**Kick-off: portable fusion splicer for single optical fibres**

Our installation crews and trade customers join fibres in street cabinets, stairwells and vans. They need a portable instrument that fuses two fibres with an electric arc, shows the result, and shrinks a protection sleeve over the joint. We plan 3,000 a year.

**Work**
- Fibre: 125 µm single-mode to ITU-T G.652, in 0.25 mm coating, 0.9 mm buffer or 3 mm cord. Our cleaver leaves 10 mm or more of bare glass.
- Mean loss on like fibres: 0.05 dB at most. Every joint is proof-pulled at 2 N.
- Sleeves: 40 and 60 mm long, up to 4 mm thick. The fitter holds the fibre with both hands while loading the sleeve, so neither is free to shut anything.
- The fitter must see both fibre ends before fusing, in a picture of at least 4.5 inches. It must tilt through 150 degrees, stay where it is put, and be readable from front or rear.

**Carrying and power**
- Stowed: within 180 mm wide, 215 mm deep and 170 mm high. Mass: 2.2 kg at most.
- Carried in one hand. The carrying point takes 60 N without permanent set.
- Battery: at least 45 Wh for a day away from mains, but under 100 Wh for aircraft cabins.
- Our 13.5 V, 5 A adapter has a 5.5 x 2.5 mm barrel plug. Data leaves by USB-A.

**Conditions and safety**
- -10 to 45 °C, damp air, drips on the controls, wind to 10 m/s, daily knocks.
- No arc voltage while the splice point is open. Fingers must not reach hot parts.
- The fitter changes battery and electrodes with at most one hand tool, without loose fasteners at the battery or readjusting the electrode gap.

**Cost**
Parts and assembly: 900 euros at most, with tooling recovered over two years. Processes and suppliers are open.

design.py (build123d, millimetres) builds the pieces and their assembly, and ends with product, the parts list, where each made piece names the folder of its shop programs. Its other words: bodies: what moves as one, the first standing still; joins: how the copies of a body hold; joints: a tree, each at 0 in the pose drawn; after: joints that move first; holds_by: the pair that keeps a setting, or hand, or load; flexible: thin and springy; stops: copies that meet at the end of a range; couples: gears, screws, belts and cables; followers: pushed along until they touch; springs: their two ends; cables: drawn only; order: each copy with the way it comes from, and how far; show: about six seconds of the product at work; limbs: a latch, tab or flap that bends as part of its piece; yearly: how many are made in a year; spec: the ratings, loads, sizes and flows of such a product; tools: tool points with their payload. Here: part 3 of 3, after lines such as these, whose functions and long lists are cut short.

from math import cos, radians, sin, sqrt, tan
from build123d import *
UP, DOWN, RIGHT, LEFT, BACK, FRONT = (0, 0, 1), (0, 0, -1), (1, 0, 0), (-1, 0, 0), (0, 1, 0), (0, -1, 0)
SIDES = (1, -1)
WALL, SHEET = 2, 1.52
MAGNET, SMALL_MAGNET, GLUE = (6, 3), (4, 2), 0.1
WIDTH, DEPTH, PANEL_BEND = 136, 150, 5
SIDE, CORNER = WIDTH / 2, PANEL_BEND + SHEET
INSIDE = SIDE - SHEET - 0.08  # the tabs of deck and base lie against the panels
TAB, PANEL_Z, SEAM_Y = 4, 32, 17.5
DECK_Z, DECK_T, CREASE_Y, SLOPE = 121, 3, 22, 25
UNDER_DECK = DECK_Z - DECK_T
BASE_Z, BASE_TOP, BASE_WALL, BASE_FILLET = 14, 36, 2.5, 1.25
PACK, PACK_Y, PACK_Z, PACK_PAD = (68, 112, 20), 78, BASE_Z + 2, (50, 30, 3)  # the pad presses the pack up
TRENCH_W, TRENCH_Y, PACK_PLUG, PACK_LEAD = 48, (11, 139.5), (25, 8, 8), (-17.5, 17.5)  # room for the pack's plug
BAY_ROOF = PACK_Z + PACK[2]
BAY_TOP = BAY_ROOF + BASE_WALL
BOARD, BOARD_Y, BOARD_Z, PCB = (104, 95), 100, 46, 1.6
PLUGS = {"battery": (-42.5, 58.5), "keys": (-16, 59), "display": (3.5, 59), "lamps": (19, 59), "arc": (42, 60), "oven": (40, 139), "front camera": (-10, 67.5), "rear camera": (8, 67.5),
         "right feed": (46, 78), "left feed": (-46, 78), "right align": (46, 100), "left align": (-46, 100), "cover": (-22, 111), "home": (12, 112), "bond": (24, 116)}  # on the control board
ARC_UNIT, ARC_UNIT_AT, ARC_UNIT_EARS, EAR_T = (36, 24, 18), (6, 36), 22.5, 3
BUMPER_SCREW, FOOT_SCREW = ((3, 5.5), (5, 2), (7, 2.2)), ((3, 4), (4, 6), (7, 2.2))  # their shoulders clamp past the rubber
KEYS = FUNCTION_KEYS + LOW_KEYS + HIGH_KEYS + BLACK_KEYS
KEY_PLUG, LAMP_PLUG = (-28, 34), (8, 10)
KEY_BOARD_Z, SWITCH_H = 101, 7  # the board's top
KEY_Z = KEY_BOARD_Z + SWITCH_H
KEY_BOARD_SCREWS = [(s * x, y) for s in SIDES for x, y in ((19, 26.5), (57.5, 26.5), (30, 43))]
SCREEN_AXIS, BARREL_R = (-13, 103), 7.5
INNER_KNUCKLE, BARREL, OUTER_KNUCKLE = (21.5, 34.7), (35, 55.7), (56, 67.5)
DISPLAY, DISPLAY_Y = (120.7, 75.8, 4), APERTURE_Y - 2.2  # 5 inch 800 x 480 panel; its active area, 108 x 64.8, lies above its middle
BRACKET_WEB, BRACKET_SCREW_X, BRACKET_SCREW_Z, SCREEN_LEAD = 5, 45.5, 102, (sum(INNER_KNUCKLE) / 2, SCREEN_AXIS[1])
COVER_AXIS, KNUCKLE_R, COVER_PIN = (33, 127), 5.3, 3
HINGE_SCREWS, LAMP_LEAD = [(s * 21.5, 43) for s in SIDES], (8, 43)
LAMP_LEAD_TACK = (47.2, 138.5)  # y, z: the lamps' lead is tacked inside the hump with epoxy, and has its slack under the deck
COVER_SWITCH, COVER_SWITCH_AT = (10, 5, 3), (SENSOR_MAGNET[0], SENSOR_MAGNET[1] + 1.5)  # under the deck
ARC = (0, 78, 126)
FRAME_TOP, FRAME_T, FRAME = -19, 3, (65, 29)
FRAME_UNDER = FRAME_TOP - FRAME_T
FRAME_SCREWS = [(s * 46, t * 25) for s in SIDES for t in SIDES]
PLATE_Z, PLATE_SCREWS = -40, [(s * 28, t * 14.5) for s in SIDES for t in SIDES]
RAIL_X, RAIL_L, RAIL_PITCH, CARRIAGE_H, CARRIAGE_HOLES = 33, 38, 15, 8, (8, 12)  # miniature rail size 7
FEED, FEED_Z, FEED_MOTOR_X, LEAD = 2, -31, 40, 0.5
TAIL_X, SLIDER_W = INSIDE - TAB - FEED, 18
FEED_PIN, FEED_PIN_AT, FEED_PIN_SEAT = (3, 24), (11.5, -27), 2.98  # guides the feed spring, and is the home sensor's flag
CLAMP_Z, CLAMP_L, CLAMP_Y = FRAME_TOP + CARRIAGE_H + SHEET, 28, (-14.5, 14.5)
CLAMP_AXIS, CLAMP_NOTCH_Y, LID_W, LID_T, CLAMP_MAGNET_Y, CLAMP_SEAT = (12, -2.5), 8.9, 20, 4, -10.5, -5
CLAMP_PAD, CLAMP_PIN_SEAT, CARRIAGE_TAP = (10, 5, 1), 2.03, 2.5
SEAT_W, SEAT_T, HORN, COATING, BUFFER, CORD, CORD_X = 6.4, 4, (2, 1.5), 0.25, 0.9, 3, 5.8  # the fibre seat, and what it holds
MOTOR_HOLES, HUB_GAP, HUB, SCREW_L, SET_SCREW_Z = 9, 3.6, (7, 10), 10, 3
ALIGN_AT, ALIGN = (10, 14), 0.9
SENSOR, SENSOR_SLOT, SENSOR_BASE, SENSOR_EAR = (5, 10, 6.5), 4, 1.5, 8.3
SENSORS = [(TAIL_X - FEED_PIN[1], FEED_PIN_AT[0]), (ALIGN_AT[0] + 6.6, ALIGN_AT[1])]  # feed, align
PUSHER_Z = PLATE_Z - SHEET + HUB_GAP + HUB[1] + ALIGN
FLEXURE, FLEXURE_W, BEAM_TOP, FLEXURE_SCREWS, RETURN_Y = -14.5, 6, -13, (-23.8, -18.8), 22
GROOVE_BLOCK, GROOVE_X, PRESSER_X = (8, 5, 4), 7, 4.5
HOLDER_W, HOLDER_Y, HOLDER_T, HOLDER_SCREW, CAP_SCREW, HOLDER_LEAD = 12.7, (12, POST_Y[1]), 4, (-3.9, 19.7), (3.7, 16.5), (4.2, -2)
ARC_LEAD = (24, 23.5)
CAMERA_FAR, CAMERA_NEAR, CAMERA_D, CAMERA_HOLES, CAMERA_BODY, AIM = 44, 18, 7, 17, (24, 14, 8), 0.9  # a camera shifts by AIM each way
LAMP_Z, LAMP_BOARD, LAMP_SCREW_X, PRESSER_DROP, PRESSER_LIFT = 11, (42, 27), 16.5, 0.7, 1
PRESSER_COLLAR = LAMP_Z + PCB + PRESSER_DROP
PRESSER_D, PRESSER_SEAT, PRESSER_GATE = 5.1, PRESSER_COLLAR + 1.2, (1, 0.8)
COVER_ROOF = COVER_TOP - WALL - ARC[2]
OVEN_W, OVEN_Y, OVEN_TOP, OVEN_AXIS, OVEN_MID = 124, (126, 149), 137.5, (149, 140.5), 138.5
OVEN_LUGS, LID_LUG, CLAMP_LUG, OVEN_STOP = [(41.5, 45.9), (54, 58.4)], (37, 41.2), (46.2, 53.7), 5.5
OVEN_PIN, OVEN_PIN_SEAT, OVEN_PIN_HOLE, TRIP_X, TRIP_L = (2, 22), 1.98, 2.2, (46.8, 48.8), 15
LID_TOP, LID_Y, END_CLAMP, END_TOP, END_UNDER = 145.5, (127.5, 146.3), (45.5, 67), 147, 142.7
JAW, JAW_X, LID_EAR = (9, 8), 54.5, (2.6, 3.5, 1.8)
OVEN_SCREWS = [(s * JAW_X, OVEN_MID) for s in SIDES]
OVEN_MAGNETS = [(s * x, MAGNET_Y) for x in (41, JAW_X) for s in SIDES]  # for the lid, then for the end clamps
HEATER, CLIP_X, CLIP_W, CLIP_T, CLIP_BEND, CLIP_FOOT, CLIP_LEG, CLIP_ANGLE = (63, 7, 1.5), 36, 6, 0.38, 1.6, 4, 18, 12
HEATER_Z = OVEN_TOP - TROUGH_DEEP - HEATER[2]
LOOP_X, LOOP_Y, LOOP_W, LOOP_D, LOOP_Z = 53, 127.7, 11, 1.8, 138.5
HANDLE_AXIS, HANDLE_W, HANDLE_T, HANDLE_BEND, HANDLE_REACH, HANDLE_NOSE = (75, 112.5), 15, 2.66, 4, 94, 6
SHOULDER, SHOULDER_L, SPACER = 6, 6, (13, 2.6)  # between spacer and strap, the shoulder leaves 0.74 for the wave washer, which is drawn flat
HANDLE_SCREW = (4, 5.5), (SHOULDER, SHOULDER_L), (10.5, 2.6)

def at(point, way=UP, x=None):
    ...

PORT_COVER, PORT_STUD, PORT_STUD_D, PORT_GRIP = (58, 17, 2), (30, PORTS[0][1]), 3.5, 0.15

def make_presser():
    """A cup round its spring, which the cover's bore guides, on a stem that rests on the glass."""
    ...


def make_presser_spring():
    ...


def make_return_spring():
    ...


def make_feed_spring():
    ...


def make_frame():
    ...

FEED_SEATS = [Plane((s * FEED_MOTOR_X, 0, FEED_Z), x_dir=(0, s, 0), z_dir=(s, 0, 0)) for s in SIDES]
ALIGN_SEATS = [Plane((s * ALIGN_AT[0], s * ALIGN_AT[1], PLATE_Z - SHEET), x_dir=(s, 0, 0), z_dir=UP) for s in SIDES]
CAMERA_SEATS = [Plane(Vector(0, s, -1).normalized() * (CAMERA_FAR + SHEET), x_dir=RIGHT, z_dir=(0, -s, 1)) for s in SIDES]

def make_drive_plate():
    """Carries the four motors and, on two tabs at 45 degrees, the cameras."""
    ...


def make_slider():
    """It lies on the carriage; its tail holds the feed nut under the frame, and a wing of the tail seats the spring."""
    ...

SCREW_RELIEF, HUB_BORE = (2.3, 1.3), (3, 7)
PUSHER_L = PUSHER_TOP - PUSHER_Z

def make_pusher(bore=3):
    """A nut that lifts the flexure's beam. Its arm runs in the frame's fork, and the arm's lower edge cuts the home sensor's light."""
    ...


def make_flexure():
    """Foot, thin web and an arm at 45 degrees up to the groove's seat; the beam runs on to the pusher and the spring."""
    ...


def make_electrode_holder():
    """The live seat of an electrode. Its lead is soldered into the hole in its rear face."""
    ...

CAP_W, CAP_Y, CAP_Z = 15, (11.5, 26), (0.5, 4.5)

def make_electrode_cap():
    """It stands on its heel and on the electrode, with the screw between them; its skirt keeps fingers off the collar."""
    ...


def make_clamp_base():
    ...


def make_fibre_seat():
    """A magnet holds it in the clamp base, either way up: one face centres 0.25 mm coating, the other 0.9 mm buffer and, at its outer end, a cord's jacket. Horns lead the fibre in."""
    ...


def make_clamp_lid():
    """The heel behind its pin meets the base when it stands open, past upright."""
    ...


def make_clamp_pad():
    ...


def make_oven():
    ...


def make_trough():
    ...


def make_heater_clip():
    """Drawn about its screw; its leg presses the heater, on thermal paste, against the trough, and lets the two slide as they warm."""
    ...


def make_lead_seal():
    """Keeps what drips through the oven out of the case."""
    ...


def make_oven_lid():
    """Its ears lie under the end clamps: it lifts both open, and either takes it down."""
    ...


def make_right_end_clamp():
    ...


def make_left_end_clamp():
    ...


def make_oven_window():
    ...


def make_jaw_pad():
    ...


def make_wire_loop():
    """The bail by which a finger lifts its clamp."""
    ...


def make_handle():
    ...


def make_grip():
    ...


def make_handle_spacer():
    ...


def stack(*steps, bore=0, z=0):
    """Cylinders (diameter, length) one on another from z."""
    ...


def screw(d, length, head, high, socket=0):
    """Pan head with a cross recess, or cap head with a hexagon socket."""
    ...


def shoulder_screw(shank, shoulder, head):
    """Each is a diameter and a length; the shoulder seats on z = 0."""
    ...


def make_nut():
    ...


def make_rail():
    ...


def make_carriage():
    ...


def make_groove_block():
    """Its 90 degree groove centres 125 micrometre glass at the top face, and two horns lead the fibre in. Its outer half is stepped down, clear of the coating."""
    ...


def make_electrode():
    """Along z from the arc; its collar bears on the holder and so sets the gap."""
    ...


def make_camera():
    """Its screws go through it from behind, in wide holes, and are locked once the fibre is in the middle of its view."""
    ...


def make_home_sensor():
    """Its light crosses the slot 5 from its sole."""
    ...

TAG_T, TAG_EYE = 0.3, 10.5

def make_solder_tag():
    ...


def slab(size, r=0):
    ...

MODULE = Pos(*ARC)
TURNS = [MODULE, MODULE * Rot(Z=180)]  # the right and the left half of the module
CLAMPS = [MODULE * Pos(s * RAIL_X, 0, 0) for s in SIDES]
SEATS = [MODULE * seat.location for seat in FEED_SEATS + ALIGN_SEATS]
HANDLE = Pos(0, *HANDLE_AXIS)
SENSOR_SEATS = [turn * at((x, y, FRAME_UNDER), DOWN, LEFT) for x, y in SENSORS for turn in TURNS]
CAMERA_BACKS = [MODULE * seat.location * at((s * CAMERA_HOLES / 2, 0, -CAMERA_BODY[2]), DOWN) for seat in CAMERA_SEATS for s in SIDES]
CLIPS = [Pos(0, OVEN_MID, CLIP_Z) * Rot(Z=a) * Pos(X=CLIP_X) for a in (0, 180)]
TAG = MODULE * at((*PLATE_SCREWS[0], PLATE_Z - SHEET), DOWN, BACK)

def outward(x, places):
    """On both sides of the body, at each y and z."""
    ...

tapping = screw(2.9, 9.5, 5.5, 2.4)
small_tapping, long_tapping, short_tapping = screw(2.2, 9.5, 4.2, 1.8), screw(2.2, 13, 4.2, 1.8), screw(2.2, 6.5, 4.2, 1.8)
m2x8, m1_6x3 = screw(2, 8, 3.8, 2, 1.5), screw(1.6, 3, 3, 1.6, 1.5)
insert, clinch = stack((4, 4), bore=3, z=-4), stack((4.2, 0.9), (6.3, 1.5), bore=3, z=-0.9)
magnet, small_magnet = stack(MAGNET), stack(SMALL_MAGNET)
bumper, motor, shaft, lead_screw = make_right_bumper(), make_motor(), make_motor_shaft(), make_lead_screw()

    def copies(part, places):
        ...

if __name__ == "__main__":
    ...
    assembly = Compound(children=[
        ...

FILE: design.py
        *copies(make_presser(), [turn * Pos(PRESSER_X, 0, 0) for turn in TURNS]),  # Presser
        *copies(make_presser_spring(), [turn * Pos(PRESSER_X, 0, PRESSER_SEAT) for turn in TURNS]),  # Presser spring

        MODULE * make_frame(),  # Frame-1
        *copies(tapping, [MODULE * at((x, y, FRAME_UNDER), DOWN) for x, y in FRAME_SCREWS]),  # Frame screw
        MODULE * make_drive_plate(),  # Drive plate-1
        TAG * make_solder_tag(),  # Bonding tag-1
        *copies(tapping, [TAG * Pos(Z=TAG_T)] + [MODULE * at((x, y, PLATE_Z - SHEET), DOWN) for x, y in PLATE_SCREWS[1:]]),  # Plate screw
        *copies(make_home_sensor(), SENSOR_SEATS),  # Home sensor

        *copies(short_tapping, [seat * Pos(0, SENSOR_EAR, SENSOR_BASE) for seat in SENSOR_SEATS]),  # Sensor screw
        *copies(motor, SEATS),  # Motor
        *copies(shaft, SEATS),  # Motor shaft
        *copies(m1_6x3, [seat * Pos(s * MOTOR_HOLES / 2, 0, SHEET) for seat in SEATS for s in SIDES]),  # Motor screw
        *copies(lead_screw, [seat * Pos(Z=HUB_GAP) for seat in SEATS]),  # Lead screw
        *copies(stack((2, 3), z=-3), [seat * at((0, 4, HUB_GAP + SET_SCREW_Z), BACK) for seat in SEATS]),  # Set screw
        *copies(make_camera(), [MODULE * seat.location for seat in CAMERA_SEATS]),  # Camera
        *copies(stack((6, 0.5), bore=2.7), CAMERA_BACKS),  # Camera washer
        *copies(screw(2.5, 10, 5, 2.1), [back * Pos(Z=0.5) for back in CAMERA_BACKS]),  # Camera screw
        *copies(make_rail(), [c * Pos(Z=FRAME_TOP) for c in CLAMPS]),  # Rail
        *copies(make_carriage(), [c * Pos(Z=FRAME_TOP) for c in CLAMPS]),  # Carriage
        *copies(m2x8, [c * Pos(s * RAIL_PITCH, 0, FRAME_TOP + 2.5) for c in CLAMPS for s in SIDES]),  # Rail screw
        *copies(make_nut(), [c * Pos(s * RAIL_PITCH, 0, FRAME_UNDER - 1.6) for c in CLAMPS for s in SIDES]),  # Rail nut
        *copies(make_slider(), TURNS),  # Slider
        *copies(clinch, [turn * at((TAIL_X - SHEET, 0, FEED_Z), LEFT) for turn in TURNS]),  # Feed nut
        *copies(stack(FEED_PIN), [turn * at((TAIL_X, *FEED_PIN_AT), LEFT) for turn in TURNS]),  # Feed pin
        *copies(make_feed_spring(), [turn * at((TAIL_X - SHEET, *FEED_PIN_AT), LEFT) for turn in TURNS]),  # Feed spring
        *copies(make_clamp_base(), CLAMPS),  # Clamp base
        *copies(small_magnet, [c * at((0, 0, -SEAT_T), DOWN) for c in CLAMPS]),  # Seat magnet
        *copies(make_fibre_seat(), [turn * Pos(X=RAIL_X) for turn in TURNS]),  # Fibre seat
        *copies(m2x8, [c * Pos(Z=CLAMP_SEAT) * hole for c in CLAMPS for hole in GridLocations(*CARRIAGE_HOLES, 2, 2).locations]),  # Clamp screw
        *copies(make_clamp_lid(), CLAMPS),  # Clamp lid
        *copies(make_clamp_pad(), [c * Pos(Z=-0.15) for c in CLAMPS]),  # Clamp pad
        *copies(stack((2, CLAMP_L)), [c * at((-CLAMP_L / 2, *CLAMP_AXIS), RIGHT) for c in CLAMPS]),  # Clamp pin
        *copies(magnet, [c * Pos(0, CLAMP_MAGNET_Y, z) for z in (-MAGNET[1], 0) for c in CLAMPS]),  # Clamp magnet
        *copies(make_pusher(), [turn * Pos(*ALIGN_AT, PUSHER_Z) for turn in TURNS]),  # Pusher
        *copies(make_flexure(), [turn * Pos(X=ALIGN_AT[0]) for turn in TURNS]),  # Flexure
        *copies(long_tapping, [turn * Pos(ALIGN_AT[0], y, BEAM_TOP) for turn in TURNS for y in FLEXURE_SCREWS]),  # Flexure screw
        *copies(make_return_spring(), [turn * Pos(ALIGN_AT[0], RETURN_Y, BEAM_TOP) for turn in TURNS]),  # Return spring
        *copies(make_groove_block(), [turn * Pos(X=GROOVE_X) for turn in TURNS]),  # Groove block
        *copies(make_electrode_holder(), TURNS),  # Electrode holder
        *copies(small_tapping, [turn * Pos(*HOLDER_SCREW) for turn in TURNS]),  # Holder screw
        *copies(make_electrode(), [turn * at((0, 0, 0), BACK) for turn in TURNS]),  # Electrode
        *copies(make_electrode_cap(), TURNS),  # Electrode cap
        *copies(screw(2.5, 8, 5, 2.1), [turn * Pos(*CAP_SCREW, CAP_Z[1]) for turn in TURNS]),  # Cap screw

        Pos() * make_oven(),  # Oven-1
        *copies(tapping, [at((x, y, UNDER_DECK), DOWN) for x, y in OVEN_SCREWS]),  # Oven screw
        at((0, OVEN_MID, UNDER_DECK), DOWN, RIGHT) * make_lead_seal(),  # Lead seal-1
        Pos(0, OVEN_MID, OVEN_TOP) * make_trough(),  # Trough-1
        Pos(0, OVEN_MID, HEATER_Z) * slab(HEATER),  # Heater-1
        *copies(make_heater_clip(), CLIPS),  # Heater clip
        *copies(short_tapping, [clip * at((0, 0, -CLIP_T), DOWN) for clip in CLIPS]),  # Clip screw
        Pos() * make_oven_lid(),  # Oven lid-1
        Pos() * make_right_end_clamp(),  # Right end clamp-1
        Pos() * make_left_end_clamp(),  # Left end clamp-1
        Pos(0, OVEN_MID, LID_TOP - 1) * make_oven_window(),  # Oven window-1
        *copies(stack(OVEN_PIN), outward(OVEN_LUGS[1][1] - OVEN_PIN[1], [OVEN_AXIS])),  # Oven pin
        *copies(small_magnet, [Pos(x, y, z) for z in (OVEN_TOP - SMALL_MAGNET[1], OVEN_TOP) for x, y in OVEN_MAGNETS]),  # Oven magnet
        *copies(make_jaw_pad(), [Pos(s * JAW_X, OVEN_MID, OVEN_TOP - 0.15) for s in SIDES]),  # Jaw pad
        *copies(make_wire_loop(), [Pos(s * LOOP_X, LOOP_Y, LOOP_Z) for s in SIDES]),  # Wire loop

        HANDLE * make_handle(),  # Handle-1
        HANDLE * Pos(Y=HANDLE_REACH - HANDLE_T / 2) * make_grip(),  # Grip-1
        *copies(stack((5, 4), bore=4, z=-4), outward(INSIDE, [HANDLE_AXIS])),  # Handle insert
        *copies(make_handle_spacer(), outward(SIDE, [HANDLE_AXIS])),  # Handle spacer
        *copies(stack((12, 0.5), bore=6.4), outward(SIDE + SPACER[1], [HANDLE_AXIS])),  # Wave washer
        *copies(shoulder_screw(*HANDLE_SCREW), outward(SIDE, [HANDLE_AXIS])),  # Shoulder screw
    ])


# ---------------------------------------------------------------- product

def named(name, *numbers):
    return [f"{name}-{n}" for n in numbers]


def first(name, count):
    return named(name, *range(1, count + 1))


def put(what, way=None, travel=25):
    step = {"put": [what] if isinstance(what, str) else what}
    return step | {"from": list(way), "travel": travel} if way else step


def both_sides(name, count, travel=20):
    """Odd copies come from the right, even ones from the left."""
    return [put(named(name, *range(n, count + 1, 2)), way, travel) for n, way in ((1, RIGHT), (2, LEFT))]


def group(name, *steps):
    return {"group": name, "steps": list(steps)}


def arc(x, y, z):
    return [ARC[0] + x, ARC[1] + y, ARC[2] + z]


def made(name, material, finish, **more):
    return {name: {"folder": name.lower().replace(" ", "_"), "material": material, "finish": finish, **more}}


def thread(male, d, pitch, start, end):
    return {"male": male, "d": d, "pitch": pitch, "from": list(start), "to": list(end)}


def unit(name, material, finish, grams, *threads):
    return {"bought": name, "material": material, "finish": finish, "grams": grams} | ({"threads": list(threads)} if threads else {})


def shoulder_unit(shank, shoulder, head, finish="blackened steel", grams=1.2):
    name = f"pan head shoulder screw {shoulder[0]} x {shoulder[1]:g}, M{shank[0]}, cross recess, with locking patch"
    return unit(name, "stainless steel", finish, grams, thread(True, shank[0], {3: 0.5, 4: 0.7}[shank[0]], (0, 0, 0), (0, 0, -shank[1])))


BLACK, RUBBER, BLUE = "#2e2e30 plastic", "#262626 rubber", "#8fd3e4 paint"
MOTOR = "micro geared stepper motor 5 V 0.5 W, 1:100, gearbox 12 x 10"
RAIL = "profile rail and carriage miniature 7, standard, 38 long, 0.98 kN"
SWITCH = "tactile switch 6 x 6 x 7, surface mount, 2.6 N"
PIVOT = "torque hinge insert with knurled housing 8 x 10, 0.2 N m"
STANDARD = {  # set screws, rail nuts and motor screws go in with thread-locker, which no join lists
    "ISO7045 M3x5": ["Deck screw"], "ISO7045 M3x6": ["Door screw", "Bracket screw"],
    "ISO7045 M2.5x8": ["Cap screw"], "ISO7045 M2.5x10": ["Camera screw"], "ISO7089 M2.5": ["Camera washer"],
    "ISO4762 M2x8": ["Rail screw", "Clamp screw"], "ISO4762 M1.6x3": ["Motor screw"], "ISO4026 M2x3": ["Set screw"], "ISO4032 M2": ["Rail nut"],
    "TAPPING 2.9x9.5": ["Key board screw", "Hinge screw", "Frame screw", "Plate screw", "Oven screw", "Arc unit screw", "Board screw"],
    "TAPPING 2.2x6.5": ["Lamp screw", "Clip screw", "Sensor screw"], "TAPPING 2.2x9.5": ["Screen screw", "Holder screw"], "TAPPING 2.2x13": ["Flexure screw"],
    "INSERT M3x4": ["Base insert", "Deck insert", "Door insert"], "INSERT M4x4": ["Handle insert"], "CLINCH M3": ["Bracket nut"],
    "MAGNET 6x3": ["Cover magnet", "Deck magnet", "Clamp magnet"], "MAGNET 4x2": ["Seat magnet"],
    "ISO2338 2x28": ["Clamp pin"], "ISO2338 3x24": ["Feed pin"], "DIN137 M6": ["Wave washer"]}
KEY_NAMES = [f"{name} key" for name in ("menu", "view", "arc", "enter", "down", "left", "up", "right", "power", "heat", "start")]
HALVES = [(1, 1, "right"), (2, -1, "left")]  # copy, side, name
END_CLAMPS = {1: "Right end clamp-1", 2: "Left end clamp-1"}
COVER_OPEN, SCREEN_RANGE, HANDLE_RANGE, CLAMP_OPEN, OVEN_OPEN = 133, [-3, 183], [-27, 175], 107, 107
OVEN_JOINTS = ["right end clamp", "left end clamp", "oven lid"]
FLEX = 2  # degrees


def cable(d, colour, *points):
    """Points (place, direction) on the body, or (body, place, direction)."""
    return {"d": d, "finish": f"{colour} plastic", "through": [[*(["body"] if len(p) == 2 else p[:1]), list(p[-2]), list(p[-1])] for p in points]}


def plug(name, dx=0):
    x, y = PLUGS[name]
    return ((x + dx, y, BOARD_Z + 13), DOWN), ((x + dx, y, BOARD_Z + PCB), DOWN)


POLES = (("red", -1.25), ("black", 1.25))
ARC_UNIT_TOP, KEY_BOARD_UNDER = BOARD_Z + ARC_UNIT[2], KEY_BOARD_Z - PCB
CABLES = [
    *[lead for colour, dy in (("red", -2), ("white", 0), ("black", 2)) for lead in (
        cable(1.6, colour, ((-PACK_LEAD[0] + dy, PACK_Y - PACK[1] / 2, BAY_ROOF - 4), FRONT), ((-PACK_LEAD[0] + 1, PACK_LEAD[1] + dy, PACK_Z + 8), DOWN), ((PACK_PLUG[0] / 2, PACK_LEAD[1] + dy, BASE_Z + 4), LEFT)),
        cable(1.6, colour, ((-PACK_PLUG[0] / 2, PACK_LEAD[1] + dy, BASE_Z + 4), LEFT), ((PACK_LEAD[0], PACK_LEAD[1] + dy, PACK_Z + 10), UP), ((PACK_LEAD[0], PACK_LEAD[1] + dy, BAY_TOP + 6), UP), *plug("battery", 3 * dy)))],
    *[cable(0.9, colour, ((COVER_SWITCH_AT[0] + dx, COVER_SWITCH_AT[1], UNDER_DECK - COVER_SWITCH[2]), DOWN), ((COVER_SWITCH_AT[0] + dx, COVER_SWITCH_AT[1], 80), DOWN), *plug("cover", 2 * dx))
      for colour, dx in (("red", -1), ("white", 0), ("black", 1))],
    *[cable(0.9, colour, (arc(s * (x + dx), s * (y + 3.5), FRAME_UNDER - SENSOR[2]), DOWN), (arc(s * (x + dx), s * 22, -36), (0, s, -1)), (arc(s * (x + dx), s * 23, -55), DOWN), *plug("home", 3.5 * dx))
      for x, y in SENSORS for s in SIDES for colour, dx in (("red", -1), ("white", 0), ("black", 1))],
    cable(1.6, "green", ((TAG * Pos(TAG_EYE, 0, TAG_T)).position, DOWN), *plug("bond")),
    *[cable(1.4, colour, ((ARC_UNIT_AT[0] + 14, ARC_UNIT_AT[1] - dx, ARC_UNIT_TOP), UP), *plug("arc", dx)) for colour, dx in (("red", -5), ("black", -2.5), ("white", 0), ("blue", 2.5), ("black", 5))],
    *[cable(1.5, "white", (arc(s * HOLDER_LEAD[0], s * HOLDER_Y[1], HOLDER_LEAD[1]), (0, s, -0.5)), (arc(s * 5.5, s * 24, -7), (0, s * 0.4, -1)), (arc(s * 10, s * 26, -10.3), (s, 0, 0)), (arc(s * 19, s * 26, -11), (s, 0, -0.3)),
            (arc(s * ARC_LEAD[0], s * ARC_LEAD[1], FRAME_TOP), DOWN), (arc(s * ARC_LEAD[0], s * ARC_LEAD[1], -45), DOWN), *([(arc(26, -10, -54), FRONT)] if s > 0 else []),
            ((ARC_UNIT_AT[0] + s * 8, ARC_UNIT_AT[1] + 8, ARC_UNIT_TOP), DOWN)) for s in SIDES],
    *[cable(1.4, colour, ((dx, OVEN_MID, HEATER_Z), DOWN), ((dx, OVEN_MID, 110), DOWN), *plug("oven", 3 * dx)) for colour, dx in POLES],
    cable(1.4, "white", ((0, OVEN_MID + 1.5, HEATER_Z), DOWN), ((0, OVEN_MID + 1.5, 110), DOWN), *plug("oven")),
    *[cable(0.9, colour, ("cover", arc(LAMP_PLUG[0] + dx, -LAMP_PLUG[1], LAMP_Z + PCB), UP), ("cover", (LAMP_LEAD[0] + dx, 58, 144), FRONT), ("cover", (LAMP_LEAD[0] + dx, *LAMP_LEAD_TACK), (0, -0.6, -1)),
            ((LAMP_LEAD[0] + dx / 2, LAMP_LEAD[1] + 2, DECK_Z + 9), DOWN), ((LAMP_LEAD[0] + dx / 2, LAMP_LEAD[1], 114), DOWN), ((13.5, 35 + dx, 101), DOWN), ((40, 35 + dx, 84), DOWN), *plug("lamps", dx)) for colour, dx in POLES],

    cable(3.4, "grey", ("screen", (39.5, -15, SCREEN_AXIS[1] + DISPLAY_Y + DISPLAY[1] / 2), UP), ("screen", (39.5, -14, 98), UP), ((BARREL[0], *SCREEN_AXIS), LEFT), ((SCREEN_LEAD[0], -6, SCREEN_LEAD[1]), BACK),
          ((SCREEN_LEAD[0], 2.5, SCREEN_LEAD[1]), BACK), ((SCREEN_LEAD[0], 6, 98.5), DOWN), ((SCREEN_LEAD[0], 6, 88), DOWN), *plug("display")),
    *[cable(d, colour, ((KEY_PLUG[0] + dx, KEY_PLUG[1], KEY_BOARD_UNDER), DOWN), ((KEY_PLUG[0] + dx, KEY_PLUG[1], 80), DOWN), *plug("keys", dx)) for d, colour, dx in ((1, "red", -5), (2.4, "grey", 0), (1, "black", 5))],
    *[cable(3, "grey", (arc(*seat.from_local_coords((0, 0, -CAMERA_BODY[2]))), -seat.z_dir), (arc(dx, s * 38, -54), (0, -s, -0.3)), *plug(name)) for seat, s, dx, name in zip(CAMERA_SEATS, SIDES, (22, -14), ("rear camera", "front camera"))],
    *[cable(2, "yellow", (arc(s * (FEED_MOTOR_X - 22), 0, FEED_Z), (-s, 0, 0)), (arc(s * 16, -s * 10, FEED_Z - 2), (0, -s, 0)), (arc(s * 17, -s * 23, PLATE_Z), DOWN), *plug(f"{side} feed")) for n, s, side in HALVES],
    *[cable(2, "yellow", (arc(s * ALIGN_AT[0], s * ALIGN_AT[1], PLATE_Z - SHEET - 22), DOWN), *plug(f"{side} align")) for n, s, side in HALVES],
]

product = {
    "name": "Optical fibre fusion splicer",
    "yearly": 3000,
    "pieces": {
        **made("Deck", "PC-ABS V0", BLACK), **made("Base", "PC-ABS V0", BLACK),
        **made("Front panel", "aluminium 5052-H32", BLUE), **made("Body panel", "aluminium 5052-H32", BLUE), **made("Battery door", "aluminium 5052-H32", "black paint"), **made("Pack pad", "foam", "black foam"),
        **made("Right bumper", "rubber EPDM", RUBBER), **made("Left bumper", "rubber EPDM", RUBBER), **made("Port cover", "rubber EPDM", RUBBER),
        **made("White key mat", "silicone", "white plastic"), **made("Black key mat", "silicone", "black plastic"),
        **made("Key board", "FR4", "green"), **made("Control board", "FR4", "green"), **made("Lamp board", "FR4", "green"),
        **made("Screen bracket", "PC-ABS", BLACK), **made("Screen front", "PC-ABS", BLACK), **made("Screen back", "PC-ABS", BLACK),
        **made("Screen window", "PC", "clear"), **made("Display pad", "foam", "black foam"), **made("Screen guard", "rubber EPDM", RUBBER), **made("Pivot cap", "aluminium 6061-T6", "aluminium"),
        **made("Wind cover", "PC-ABS V0", BLACK), **made("Name plate", "PC", "#1c2450 plastic"), **made("Fibre seal", "foam", "black foam"),
        **made("Cover hinge", "PA6-GF30", "black plastic"), **made("Cover pin", "stainless steel 304", "stainless steel"),
        **made("Presser", "PPS-GF40", "white plastic"), **made("Presser spring", "stainless steel 304", "stainless steel"),
        **made("Frame", "PPS-GF40", "black plastic"), **made("Drive plate", "stainless steel 304", "stainless steel"), **made("Slider", "stainless steel 304", "stainless steel"),
        **made("Feed spring", "stainless steel 304", "stainless steel"), **made("Fibre seat", "stainless steel 420", "stainless steel"), **made("Electrode holder", "brass C360", "brass"),
        **made("Lead screw", "brass C360", "brass", threads=[thread(True, 3, LEAD, (0, 0, HUB[1] + SCREW_RELIEF[1]), (0, 0, HUB[1] + SCREW_L))]),
        **made("Pusher", "acetal (POM)", "black plastic", threads=[thread(False, 3, LEAD, (0, 0, 0), (0, 0, PUSHER_L))]),
        **made("Flexure", "PBT-GF30", "black plastic"), **made("Return spring", "stainless steel 304", "stainless steel"), **made("Electrode cap", "PPS-GF40", "black plastic"),
        **made("Clamp base", "aluminium 6061-T6", "black anodised aluminium"), **made("Clamp lid", "aluminium 6061-T6", "black anodised aluminium"), **made("Clamp pad", "rubber EPDM", RUBBER),
        **made("Oven", "PPS-GF40", BLACK), **made("Oven lid", "PPS-GF40", BLACK), **made("Oven window", "PC", "#e8e8ec plastic"), **made("Trough", "aluminium 5052-H32", "aluminium"),
        **made("Right end clamp", "PA6-GF30", BLACK), **made("Left end clamp", "PA6-GF30", BLACK), **made("Heater clip", "stainless spring steel 301", "stainless steel", flexible=True),
        **made("Lead seal", "foam", "black foam"), **made("Jaw pad", "rubber FKM", "black rubber"), **made("Wire loop", "stainless steel 304", "stainless steel"),
        **made("Handle", "stainless steel 304", "stainless steel"), **made("Grip", "rubber EPDM", RUBBER), **made("Handle spacer", "aluminium 6061-T6", "aluminium"),
        **{name: {"bought": standard} for standard, names in STANDARD.items() for name in names},
        "Shoulder screw": shoulder_unit(*HANDLE_SCREW, "stainless steel", 3.3),
        "Pack plug": unit("in-line wire connector, 4 poles at 3 mm, 5 A, plug and socket mated", "pa6", "black plastic", 2),
        "Cover switch": unit("Hall switch module 10 x 5 x 3, 3.3 V, output high over 35 mT and low under 28, three leads", "epoxy", "black plastic", 0.4),
        "Home sensor": unit("slot photo-interrupter module 3.3 V 0.03 W, slot 4, logic output, mounting ear, three leads", "pc", "black plastic", 0.5),
        "Bonding tag": unit("solder tag M3, straight", "brass, tinned", "tinned", 0.1),
        "Grommet": unit("rubber grommet for a 6 mm hole, 6 x 4, 1.5 mm panel", "rubber", "black rubber", 0.22) | {"flexible": True},
        "Feed nut": unit("self-clinching nut M3, hardened for stainless sheet", "stainless steel", "stainless steel", 0.33, thread(False, 3, LEAD, (0, 0, 1.5), (0, 0, -0.9))),
        "Bumper screw": shoulder_unit(*BUMPER_SCREW), "Foot screw": shoulder_unit(*FOOT_SCREW),
        "Retaining washer": unit("nylon retaining washer for captive screws M3", "pa6", "white plastic", 0.02),
        "Oven pin": unit("hinge pin 2 x 22, knurled over 6 in the middle", "stainless steel", "stainless steel", 0.55),
        "Motor": unit(MOTOR, "steel", "zinc steel", 10, *[thread(False, 1.6, 0.35, (s * MOTOR_HOLES / 2, 0, 0), (s * MOTOR_HOLES / 2, 0, -2.2)) for s in SIDES]),
        "Motor shaft": unit(MOTOR, "steel", "steel", 0.65),
        "Rail": unit(RAIL, "bearing steel", "ground steel", 8),
        "Carriage": unit(RAIL, "bearing steel", "ground steel", 10, *[thread(False, 2, 0.4, (s * CARRIAGE_HOLES[0] / 2, t * CARRIAGE_HOLES[1] / 2, CARRIAGE_H), (s * CARRIAGE_HOLES[0] / 2, t * CARRIAGE_HOLES[1] / 2, CARRIAGE_H - CARRIAGE_TAP)) for s in SIDES for t in SIDES]),
        "Oven magnet": unit("samarium-cobalt disc magnet 4 x 2, for 300 C", "samarium cobalt", "steel", 0.2),
        "Groove block": unit("zirconia V-groove block 8 x 5 x 4, 90 degrees, for 125 um fibre", "ceramic", "white ceramic", 1),
        "Electrode": unit("tungsten splicer electrode 2 x 23 with collar", "tungsten", "steel", 1.5),
        "Camera": unit("microscope camera module 640 x 480, 8-bit parallel, 3.3 V 0.3 W, 7 mm focusing barrel", "aluminium", "black anodised aluminium", 10),
        "Arc unit": unit("potted constant-current arc module 12 V 12 W, input range 9 to 15, 5 kV, 5 to 25 mA, with set-point input, current monitor and two plug-in silicone leads", "epoxy", "black plastic", 35),
        "Heater": unit("ceramic heating strip 63 x 7, 12 V 32 W, with thermistor and thermal fuse", "ceramic", "white ceramic", 2),
        "Battery pack": unit("lithium-ion battery pack 3S2P 18650, 11.1 V 5200 mAh, with protection, charger and thermistor", "PVC", "blue plastic", 300),
        "Display": unit("5 inch colour LCD module 800 x 480, parallel RGB, with backlight driver, 5 V 1.5 W", "glass", "#58b4dc plastic", 65),
        "Pivot housing": unit(PIVOT, "steel", "steel", 3), "Pivot shaft": unit(PIVOT, "steel", "steel", 2),
        "Key switch": unit(SWITCH, "pa6", "black plastic", 0.25), "Switch button": unit(SWITCH, "pom", "grey plastic", 0.05),
        "Red LED": unit("red indicator LED 4 mm, 2 V 10 mA", "epoxy", "#f02838 plastic", 0.2), "Green LED": unit("green indicator LED 4 mm, 2 V 10 mA", "epoxy", "#b4f020 plastic", 0.2),
    },
    "bodies": {
        "body": ["Base-1"],
        "screen": ["Screen front-1", "Screen back-1", "Display-1", "Display pad-1", "Screen window-1", "Screen guard-1", *first("Screen screw", 4), *first("Pivot shaft", 2)],
        "cover": ["Wind cover-1", "Name plate-1", "Lamp board-1", *first("Fibre seal", 2), *first("Cover magnet", 3), *first("Lamp screw", 2), *first("Presser spring", 2)],
        "oven lid": ["Oven lid-1", "Oven window-1", *named("Oven magnet", 5, 6)],
        "handle": ["Handle-1", "Grip-1"],
        **{name: [f"Switch button-{n}"] for n, name in enumerate(KEY_NAMES, 1)},
        **{f"{side} {name}": copies for n, s, side in HALVES for name, copies in {
            "feed screw": [f"Motor shaft-{n}", f"Lead screw-{n}", f"Set screw-{n}"],
            "slider": [f"Slider-{n}", f"Carriage-{n}", f"Feed nut-{n}", f"Feed pin-{n}", f"Clamp base-{n}", f"Clamp pin-{n}", f"Clamp magnet-{n}", f"Seat magnet-{n}", f"Fibre seat-{n}",
                       *named("Clamp screw", *range(4 * n - 3, 4 * n + 1))],
            "clamp": [f"Clamp lid-{n}", f"Clamp pad-{n}", f"Clamp magnet-{n + 2}"],
            "align screw": [f"Motor shaft-{n + 2}", f"Lead screw-{n + 2}", f"Set screw-{n + 2}"],
            "pusher": [f"Pusher-{n}"],
            "end clamp": [END_CLAMPS[n], f"Oven pin-{n}", f"Oven magnet-{n + 6}", f"Jaw pad-{n}", f"Wire loop-{n}"],
            "presser": [f"Presser-{n}"]}.items()},
    },
    "joins": [
        # The inserts are heat-set in their bosses
        *[[copy, "Base-1", "press"] for copy in first("Base insert", 6) + first("Door insert", 2)],
        *[[copy, "Deck-1", "press"] for copy in first("Deck insert", 4) + first("Handle insert", 2)],
        *[[copy, "Key board-1", "solder"] for copy in first("Key switch", len(KEYS)) + ["Red LED-1", "Green LED-1"]],
        *[[copy, "Wind cover-1", "glue"] for copy in first("Cover magnet", 3) + first("Fibre seal", 2) + ["Name plate-1"]],
        ["Screen window-1", "Screen front-1", "glue"], ["Display pad-1", "Display-1", "glue"], ["Oven window-1", "Oven lid-1", "glue"], ["Grip-1", "Handle-1", "glue"],
        ["Pack pad-1", "Battery door-1", "glue"], ["Cover switch-1", "Deck-1", "glue"], ["Lead seal-1", "Deck-1", "glue"], ["Port cover-1", "Body panel-1", "snap"],
        ["Pack plug-1", "Battery door-1", "rests"],  # its leads and the trench keep it there
        # The two groove blocks are glued on one gauge wire, which sets them in line
        *[join for n, s, side in HALVES for join in (
            [f"Bracket nut-{n}", "Front panel-1", "press"], [f"Pivot housing-{n}", "Screen bracket-1", "press"], [f"Pivot cap-{n}", "Screen bracket-1", "glue"],
            [f"Retaining washer-{n}", f"Door screw-{n}", "press"], [f"Cover pin-{n}", "Cover hinge-1", "press"], [f"Deck magnet-{n}", "Deck-1", "glue"], [f"Feed nut-{n}", f"Slider-{n}", "press"],
            [f"Feed pin-{n}", f"Slider-{n}", "press"], [f"Flexure-{n}", "Frame-1", "glue"], [f"Seat magnet-{n}", f"Clamp base-{n}", "glue"], [f"Fibre seat-{n}", f"Seat magnet-{n}", "magnet"],
            [f"Clamp pin-{n}", f"Clamp base-{n}", "glue"], [f"Clamp magnet-{n}", f"Clamp base-{n}", "glue"], [f"Clamp magnet-{n + 2}", f"Clamp lid-{n}", "glue"],
            [f"Clamp pad-{n}", f"Clamp lid-{n}", "glue"], [f"Groove block-{n}", f"Flexure-{n}", "glue"],
            [f"Oven magnet-{n}", "Oven-1", "glue"], [f"Oven magnet-{n + 2}", "Oven-1", "glue"], [f"Oven magnet-{n + 4}", "Oven lid-1", "glue"],
            [f"Oven pin-{n}", END_CLAMPS[n], "press"], *([copy, END_CLAMPS[n], "glue"] for copy in (f"Oven magnet-{n + 6}", f"Jaw pad-{n}", f"Wire loop-{n}")))],
    ],
    "joints": [
        {"name": "screen", "type": "hinge", "on": "body", "moves": "screen", "at": [0, *SCREEN_AXIS], "axis": LEFT, "range": SCREEN_RANGE, "holds_by": ["Pivot housing-1", "Pivot shaft-1"]},
        {"name": "cover", "type": "hinge", "on": "body", "moves": "cover", "at": [0, *COVER_AXIS], "axis": RIGHT, "range": [0, COVER_OPEN], "holds_by": "hand"},
        {"name": "oven lid", "type": "hinge", "on": "body", "moves": "oven lid", "at": [0, *OVEN_AXIS], "axis": LEFT, "range": [0, OVEN_OPEN], "holds_by": "hand",
         "after": {f"{side} end clamp": OVEN_OPEN for n, s, side in HALVES}},
        {"name": "handle", "type": "hinge", "on": "body", "moves": "handle", "at": [0, *HANDLE_AXIS], "axis": RIGHT, "range": HANDLE_RANGE, "holds_by": ["Wave washer-1", "Handle-1"]},
        *[{"name": name, "type": "slide", "on": "body", "moves": name, "at": [x, y, KEY_Z], "axis": DOWN, "range": [0, 0.25]} for name, (x, y) in zip(KEY_NAMES, KEYS)],
        *[joint for n, s, side in HALVES for joint in (
            {"name": f"{side} feed motor", "type": "hinge", "on": "body", "moves": f"{side} feed screw", "at": arc(s * FEED_MOTOR_X, 0, FEED_Z), "axis": [s, 0, 0], "range": [-360 * FEED / LEAD, 360 * FEED / LEAD]},
            {"name": f"{side} feed", "type": "slide", "on": "body", "moves": f"{side} slider", "at": arc(s * RAIL_X, 0, CLAMP_Z), "axis": [-s, 0, 0], "range": [-FEED, FEED]},
            {"name": f"{side} clamp", "type": "hinge", "on": f"{side} slider", "moves": f"{side} clamp", "at": arc(s * RAIL_X, *CLAMP_AXIS), "axis": LEFT, "range": [0, CLAMP_OPEN], "after": {"cover": COVER_OPEN}},
            {"name": f"{side} end clamp", "type": "hinge", "on": "body", "moves": f"{side} end clamp", "at": [s * sum(CLAMP_LUG) / 2, *OVEN_AXIS], "axis": LEFT, "range": [0, OVEN_OPEN], "holds_by": "hand"},
            {"name": f"{side} align motor", "type": "hinge", "on": "body", "moves": f"{side} align screw", "at": arc(s * ALIGN_AT[0], s * ALIGN_AT[1], PLATE_Z), "axis": DOWN, "range": [-360 * ALIGN / LEAD, 360 * ALIGN / LEAD]},
            {"name": f"{side} align", "type": "slide", "on": "body", "moves": f"{side} pusher", "at": arc(s * ALIGN_AT[0], s * ALIGN_AT[1], PUSHER_Z), "axis": UP, "range": [-ALIGN, ALIGN]},
            {"name": f"{side} presser", "type": "slide", "on": "cover", "moves": f"{side} presser", "at": arc(s * PRESSER_X, 0, PRESSER_COLLAR), "axis": UP, "range": [-PRESSER_DROP, PRESSER_LIFT]})],
    ],
    "limbs": [{"name": f"{side} flexure", "of": f"Flexure-{n}", "box": [[-FLEXURE_W, FLEXURE, FRAME_TOP + 1], [FLEXURE_W, RETURN_Y + 4, 0]], "at": arc(s * ALIGN_AT[0], s * FLEXURE, FLEXURE), "axis": [s, 0, 0],
               "range": [-FLEX, FLEX], "with": [f"Groove block-{n}"]} for n, s, side in HALVES] + [
        {"name": "port cover", "of": "Port cover-1", "box": [[-SIDE, DEPTH - 2, PANEL_Z], [PORT_STUD[0] - 5, DEPTH + 3, DECK_Z]], "at": [PORT_STUD[0] - 5, DEPTH + 1, PORT_STUD[1]], "axis": DOWN, "range": [0, 100]}],
    "couples": [couple for n, s, side in HALVES for couple in (
        {"follows": f"{side} feed", "drive": f"{side} feed motor", "ratio": LEAD / 360, "between": [f"Feed nut-{n}", f"Lead screw-{n}"]},
        {"follows": f"{side} align", "drive": f"{side} align motor", "ratio": LEAD / 360, "between": [f"Pusher-{n}", f"Lead screw-{n + 2}"]})],
    "followers": [follower for n, s, side in HALVES for follower in (
        {"joint": f"{side} flexure", "between": [f"{side} flexure", f"Pusher-{n}"], "toward": -1},
        {"joint": f"{side} presser", "between": [f"Presser-{n}", f"Groove block-{n}"], "toward": -1})],
    "springs": [spring for n, s, side in HALVES for spring in (
        {"copy": f"Presser spring-{n}", "from": [f"{side} presser", arc(s * PRESSER_X, 0, PRESSER_SEAT)], "to": ["cover", arc(s * PRESSER_X, 0, COVER_ROOF)]},
        {"copy": f"Feed spring-{n}", "from": ["body", arc(s * (FEED_MOTOR_X + SHEET), s * FEED_PIN_AT[0], FEED_PIN_AT[1])], "to": [f"{side} slider", arc(s * (TAIL_X - SHEET), s * FEED_PIN_AT[0], FEED_PIN_AT[1])]},
        {"copy": f"Return spring-{n}", "from": [f"{side} flexure", arc(s * ALIGN_AT[0], s * RETURN_Y, BEAM_TOP)], "to": ["body", arc(s * ALIGN_AT[0], s * RETURN_Y, UNDER_DECK - ARC[2])]})],
    "stops": [  # clamp lids and end clamps land on their rubber pads up to 0.15 before their stops at 0
        {"joint": "cover", "at": 0, "between": ["Wind cover-1", "Deck-1"]}, {"joint": "cover", "at": COVER_OPEN, "between": ["Wind cover-1", "Cover hinge-1"]},
        {"joint": "oven lid", "at": 0, "between": ["Oven lid-1", "Oven-1"]}, {"joint": "oven lid", "at": OVEN_OPEN, "between": ["Oven lid-1", "Oven-1"]},
        *[stop for n, s, side in HALVES for stop in (
            *({"joint": f"{side} end clamp", "at": angle, "between": [END_CLAMPS[n], "Oven-1"]} for angle in (0, OVEN_OPEN)),
            {"joint": f"{side} align", "at": ALIGN, "between": [f"Pusher-{n}", "Frame-1"]}, {"joint": f"{side} align", "at": -ALIGN, "between": [f"Pusher-{n}", f"Lead screw-{n + 2}"]},
            {"joint": f"{side} feed", "at": FEED, "between": [f"Slider-{n}", "Frame-1"]}, {"joint": f"{side} feed", "at": -FEED, "between": [f"Slider-{n}", "Deck-1"]},
            {"joint": f"{side} clamp", "at": 0, "between": [f"Clamp lid-{n}", f"Clamp base-{n}"]}, {"joint": f"{side} clamp", "at": CLAMP_OPEN, "between": [f"Clamp lid-{n}", f"Clamp base-{n}"]})],
    ],
    "cables": CABLES,
    "spec": {"volts": 11.1, "watts": 50, "size": [158, 194, 150], "grams": 1800, "hot": {"Heater-1": 200},
             "swap": {"pull": DOWN, "grip": "Battery pack-1", "tools": True, "undo": first("Door screw", 2)},
             "loads": [{"on": "Handle-1", "newtons": 60, "way": BACK, "at": [0, HANDLE_AXIS[0] + HANDLE_REACH, HANDLE_AXIS[1]]}],
             "work": [{"drive": f"{side} feed motor", "by": "motor", "out": f"{side} feed", "travel": 2 * FEED, "newtons": 2, "rated": 20} for n, s, side in HALVES]},
    "order": [
        group("drives", put("Drive plate-1"),
              *[step for n, seat in enumerate(FEED_SEATS + ALIGN_SEATS, 1) for step in (
                  put([f"Motor-{n}", f"Motor shaft-{n}"], -seat.z_dir, 11), put(named("Motor screw", 2 * n - 1, 2 * n), seat.z_dir, 6),
                  put(f"Lead screw-{n}", seat.z_dir, 10), put(f"Set screw-{n}", seat.y_dir, 5))],
              put(first("Pusher", 2), UP, 12)),  # they are screwed on
        *[step for n, s, side in HALVES for step in (
            group(f"{side} slider", put(f"Slider-{n}"), put([f"Feed nut-{n}", f"Feed pin-{n}"], (-s, 0, 0), 5), put(f"Feed spring-{n}", (-s, 0, 0))),
            group(f"{side} lid", put(f"Clamp lid-{n}"), put([f"Clamp pad-{n}", f"Clamp magnet-{n + 2}"], DOWN, 8)))],
        group("module", put("Frame-1"),
              *[put([f"Rail-{n}", f"Carriage-{n}"], UP) for n in (1, 2)], put(first("Rail screw", 4), UP), put(first("Rail nut", 4), DOWN),
              put(first("Home sensor", 4), DOWN), put(first("Sensor screw", 4), DOWN), put("@drives", DOWN, 45), put("Bonding tag-1", DOWN), put(first("Plate screw", 4), DOWN),
              put("@right slider", RIGHT, 45), put("@left slider", LEFT, 45),  # the turning lead screws draw them in
              put(first("Clamp base", 2), UP), put(first("Clamp screw", 8), UP), put(first("Clamp magnet", 2) + first("Seat magnet", 2), UP), put(first("Fibre seat", 2), UP),
              put("@right lid", UP), put("@left lid", UP), *both_sides("Clamp pin", 2, 35),
              put(first("Flexure", 2), UP), put(first("Flexure screw", 4), UP), put(first("Groove block", 2), UP), put(first("Return spring", 2), UP),
              put(first("Electrode holder", 2), UP), put(first("Holder screw", 2), UP), put(first("Electrode", 2), UP), put(first("Electrode cap", 2), UP), put(first("Cap screw", 2), UP),
              *[step for n, seat in enumerate(CAMERA_SEATS, 1) for step in (
                  put(f"Camera-{n}", -seat.z_dir, 40), *(put(named(name, 2 * n - 1, 2 * n), -seat.z_dir, 12) for name in ("Camera washer", "Camera screw")))]),
        group("keypad", put("Key board-1"), *[put([f"Key switch-{n}", f"Switch button-{n}"], UP) for n in range(1, len(KEYS) + 1)], put(["Red LED-1", "Green LED-1"], UP)),
        group("cover", put("Wind cover-1"), put("Name plate-1", UP), put(first("Cover magnet", 3) + first("Fibre seal", 2), DOWN), put(first("Presser spring", 2), DOWN, 30),
              put(first("Presser", 2), DOWN, 30), put("Lamp board-1", DOWN, 30), put(first("Lamp screw", 2), DOWN, 30)),
        group("oven lid", put("Oven lid-1"), put("Oven window-1", UP), put(named("Oven magnet", 5, 6), DOWN)),
        *[group(f"{side} end clamp", put(END_CLAMPS[n]), put([f"Oven magnet-{n + 6}", f"Jaw pad-{n}", f"Wire loop-{n}"], DOWN)) for n, s, side in HALVES],
        group("oven", put("Oven-1"), put(first("Oven magnet", 4), UP), put("Trough-1", DOWN), put("Heater-1", DOWN), put(first("Heater clip", 2), DOWN), put(first("Clip screw", 2), DOWN),
              put("@oven lid", UP), put("@right end clamp", UP), put("@left end clamp", UP), *both_sides("Oven pin", 2, 30)),

        group("top", put("Deck-1"), *both_sides("Deck insert", 4), *both_sides("Handle insert", 2), put(first("Deck magnet", 2), UP), put("Cover switch-1", DOWN),
              put("@oven", UP), put(first("Oven screw", 2), DOWN), put("Lead seal-1", DOWN), put("Cover hinge-1", UP), put(first("Hinge screw", 2), UP),
              put("@module", DOWN, 40), put(first("Frame screw", 4), DOWN, 50), put(["White key mat-1", "Black key mat-1"], DOWN, 20),
              {"put": ["@keypad"], "path": [[0, 0, -26], [0, -70, 0]]}, put(first("Key board screw", len(KEY_BOARD_SCREWS)), DOWN), put("@cover", UP, 35), *both_sides("Cover pin", 2, 30)),
        group("screen", put("Screen front-1"), put("Screen window-1", FRONT), put("Display-1", BACK), put("Display pad-1", BACK), put("Screen back-1", BACK), put(first("Screen screw", 2), BACK),
              put("Screen guard-1", DOWN, 45), put(named("Screen screw", 3, 4), BACK)),
        group("front", put("Front panel-1"), put(first("Bracket nut", 2), BACK), put("Grommet-1", UP), put("Screen bracket-1", FRONT), put(first("Bracket screw", 2), FRONT),
              put("@screen", FRONT, 30), *[put([f"Pivot housing-{n}", f"Pivot shaft-{n}"], (s, 0, 0)) for n, s, side in HALVES], *both_sides("Pivot cap", 2)),
        group("handle", put("Handle-1"), put("Grip-1", FRONT, 10)),
        group("door", put("Battery door-1"), put(first("Door screw", 2), DOWN), put(first("Retaining washer", 2), UP), put("Pack pad-1", UP)),
        put("Base-1"), *both_sides("Base insert", 6), put(first("Door insert", 2), DOWN),
        put("Control board-1", UP), put(first("Board screw", 4), UP), put("Arc unit-1", UP), put(first("Arc unit screw", 2), UP),
        put("Body panel-1", BACK, 140), put("Port cover-1", BACK, 8), put("@front", FRONT, 30), put("@top", UP, 70), *both_sides("Deck screw", 4),
        put("Right bumper-1", RIGHT), put("Left bumper-1", LEFT), *both_sides("Bumper screw", 4), *both_sides("Foot screw", 2),
        *both_sides("Handle spacer", 2), *both_sides("Wave washer", 2), put("@handle", BACK, 110), *both_sides("Shoulder screw", 2),
        put("Battery pack-1", DOWN, 40), put("Pack plug-1", DOWN), put("@door", DOWN),  # each lead is plugged in as its unit goes in, which no step lists
    ],
    "show": [
        {"move": {"screen": 60}, "seconds": 0.8}, {"move": {"cover": COVER_OPEN}, "seconds": 0.8},
        {"move": {"right clamp": CLAMP_OPEN, "left clamp": CLAMP_OPEN}, "seconds": 0.6}, {"move": {"right clamp": 0, "left clamp": 0}, "seconds": 0.5},
        {"move": {"right feed motor": 1200, "left feed motor": 1200, "right align motor": 180, "left align motor": -180}, "seconds": 1},
        {"move": {"cover": 0}, "seconds": 0.7}, {"move": {"start key": 0.25}, "seconds": 0.2}, {"light": True, "seconds": 0.6},
        {"move": {"start key": 0, **dict.fromkeys(OVEN_JOINTS, OVEN_OPEN)}, "seconds": 0.7}, {"move": dict.fromkeys(OVEN_JOINTS, 0), "seconds": 0.5},
    ],
}
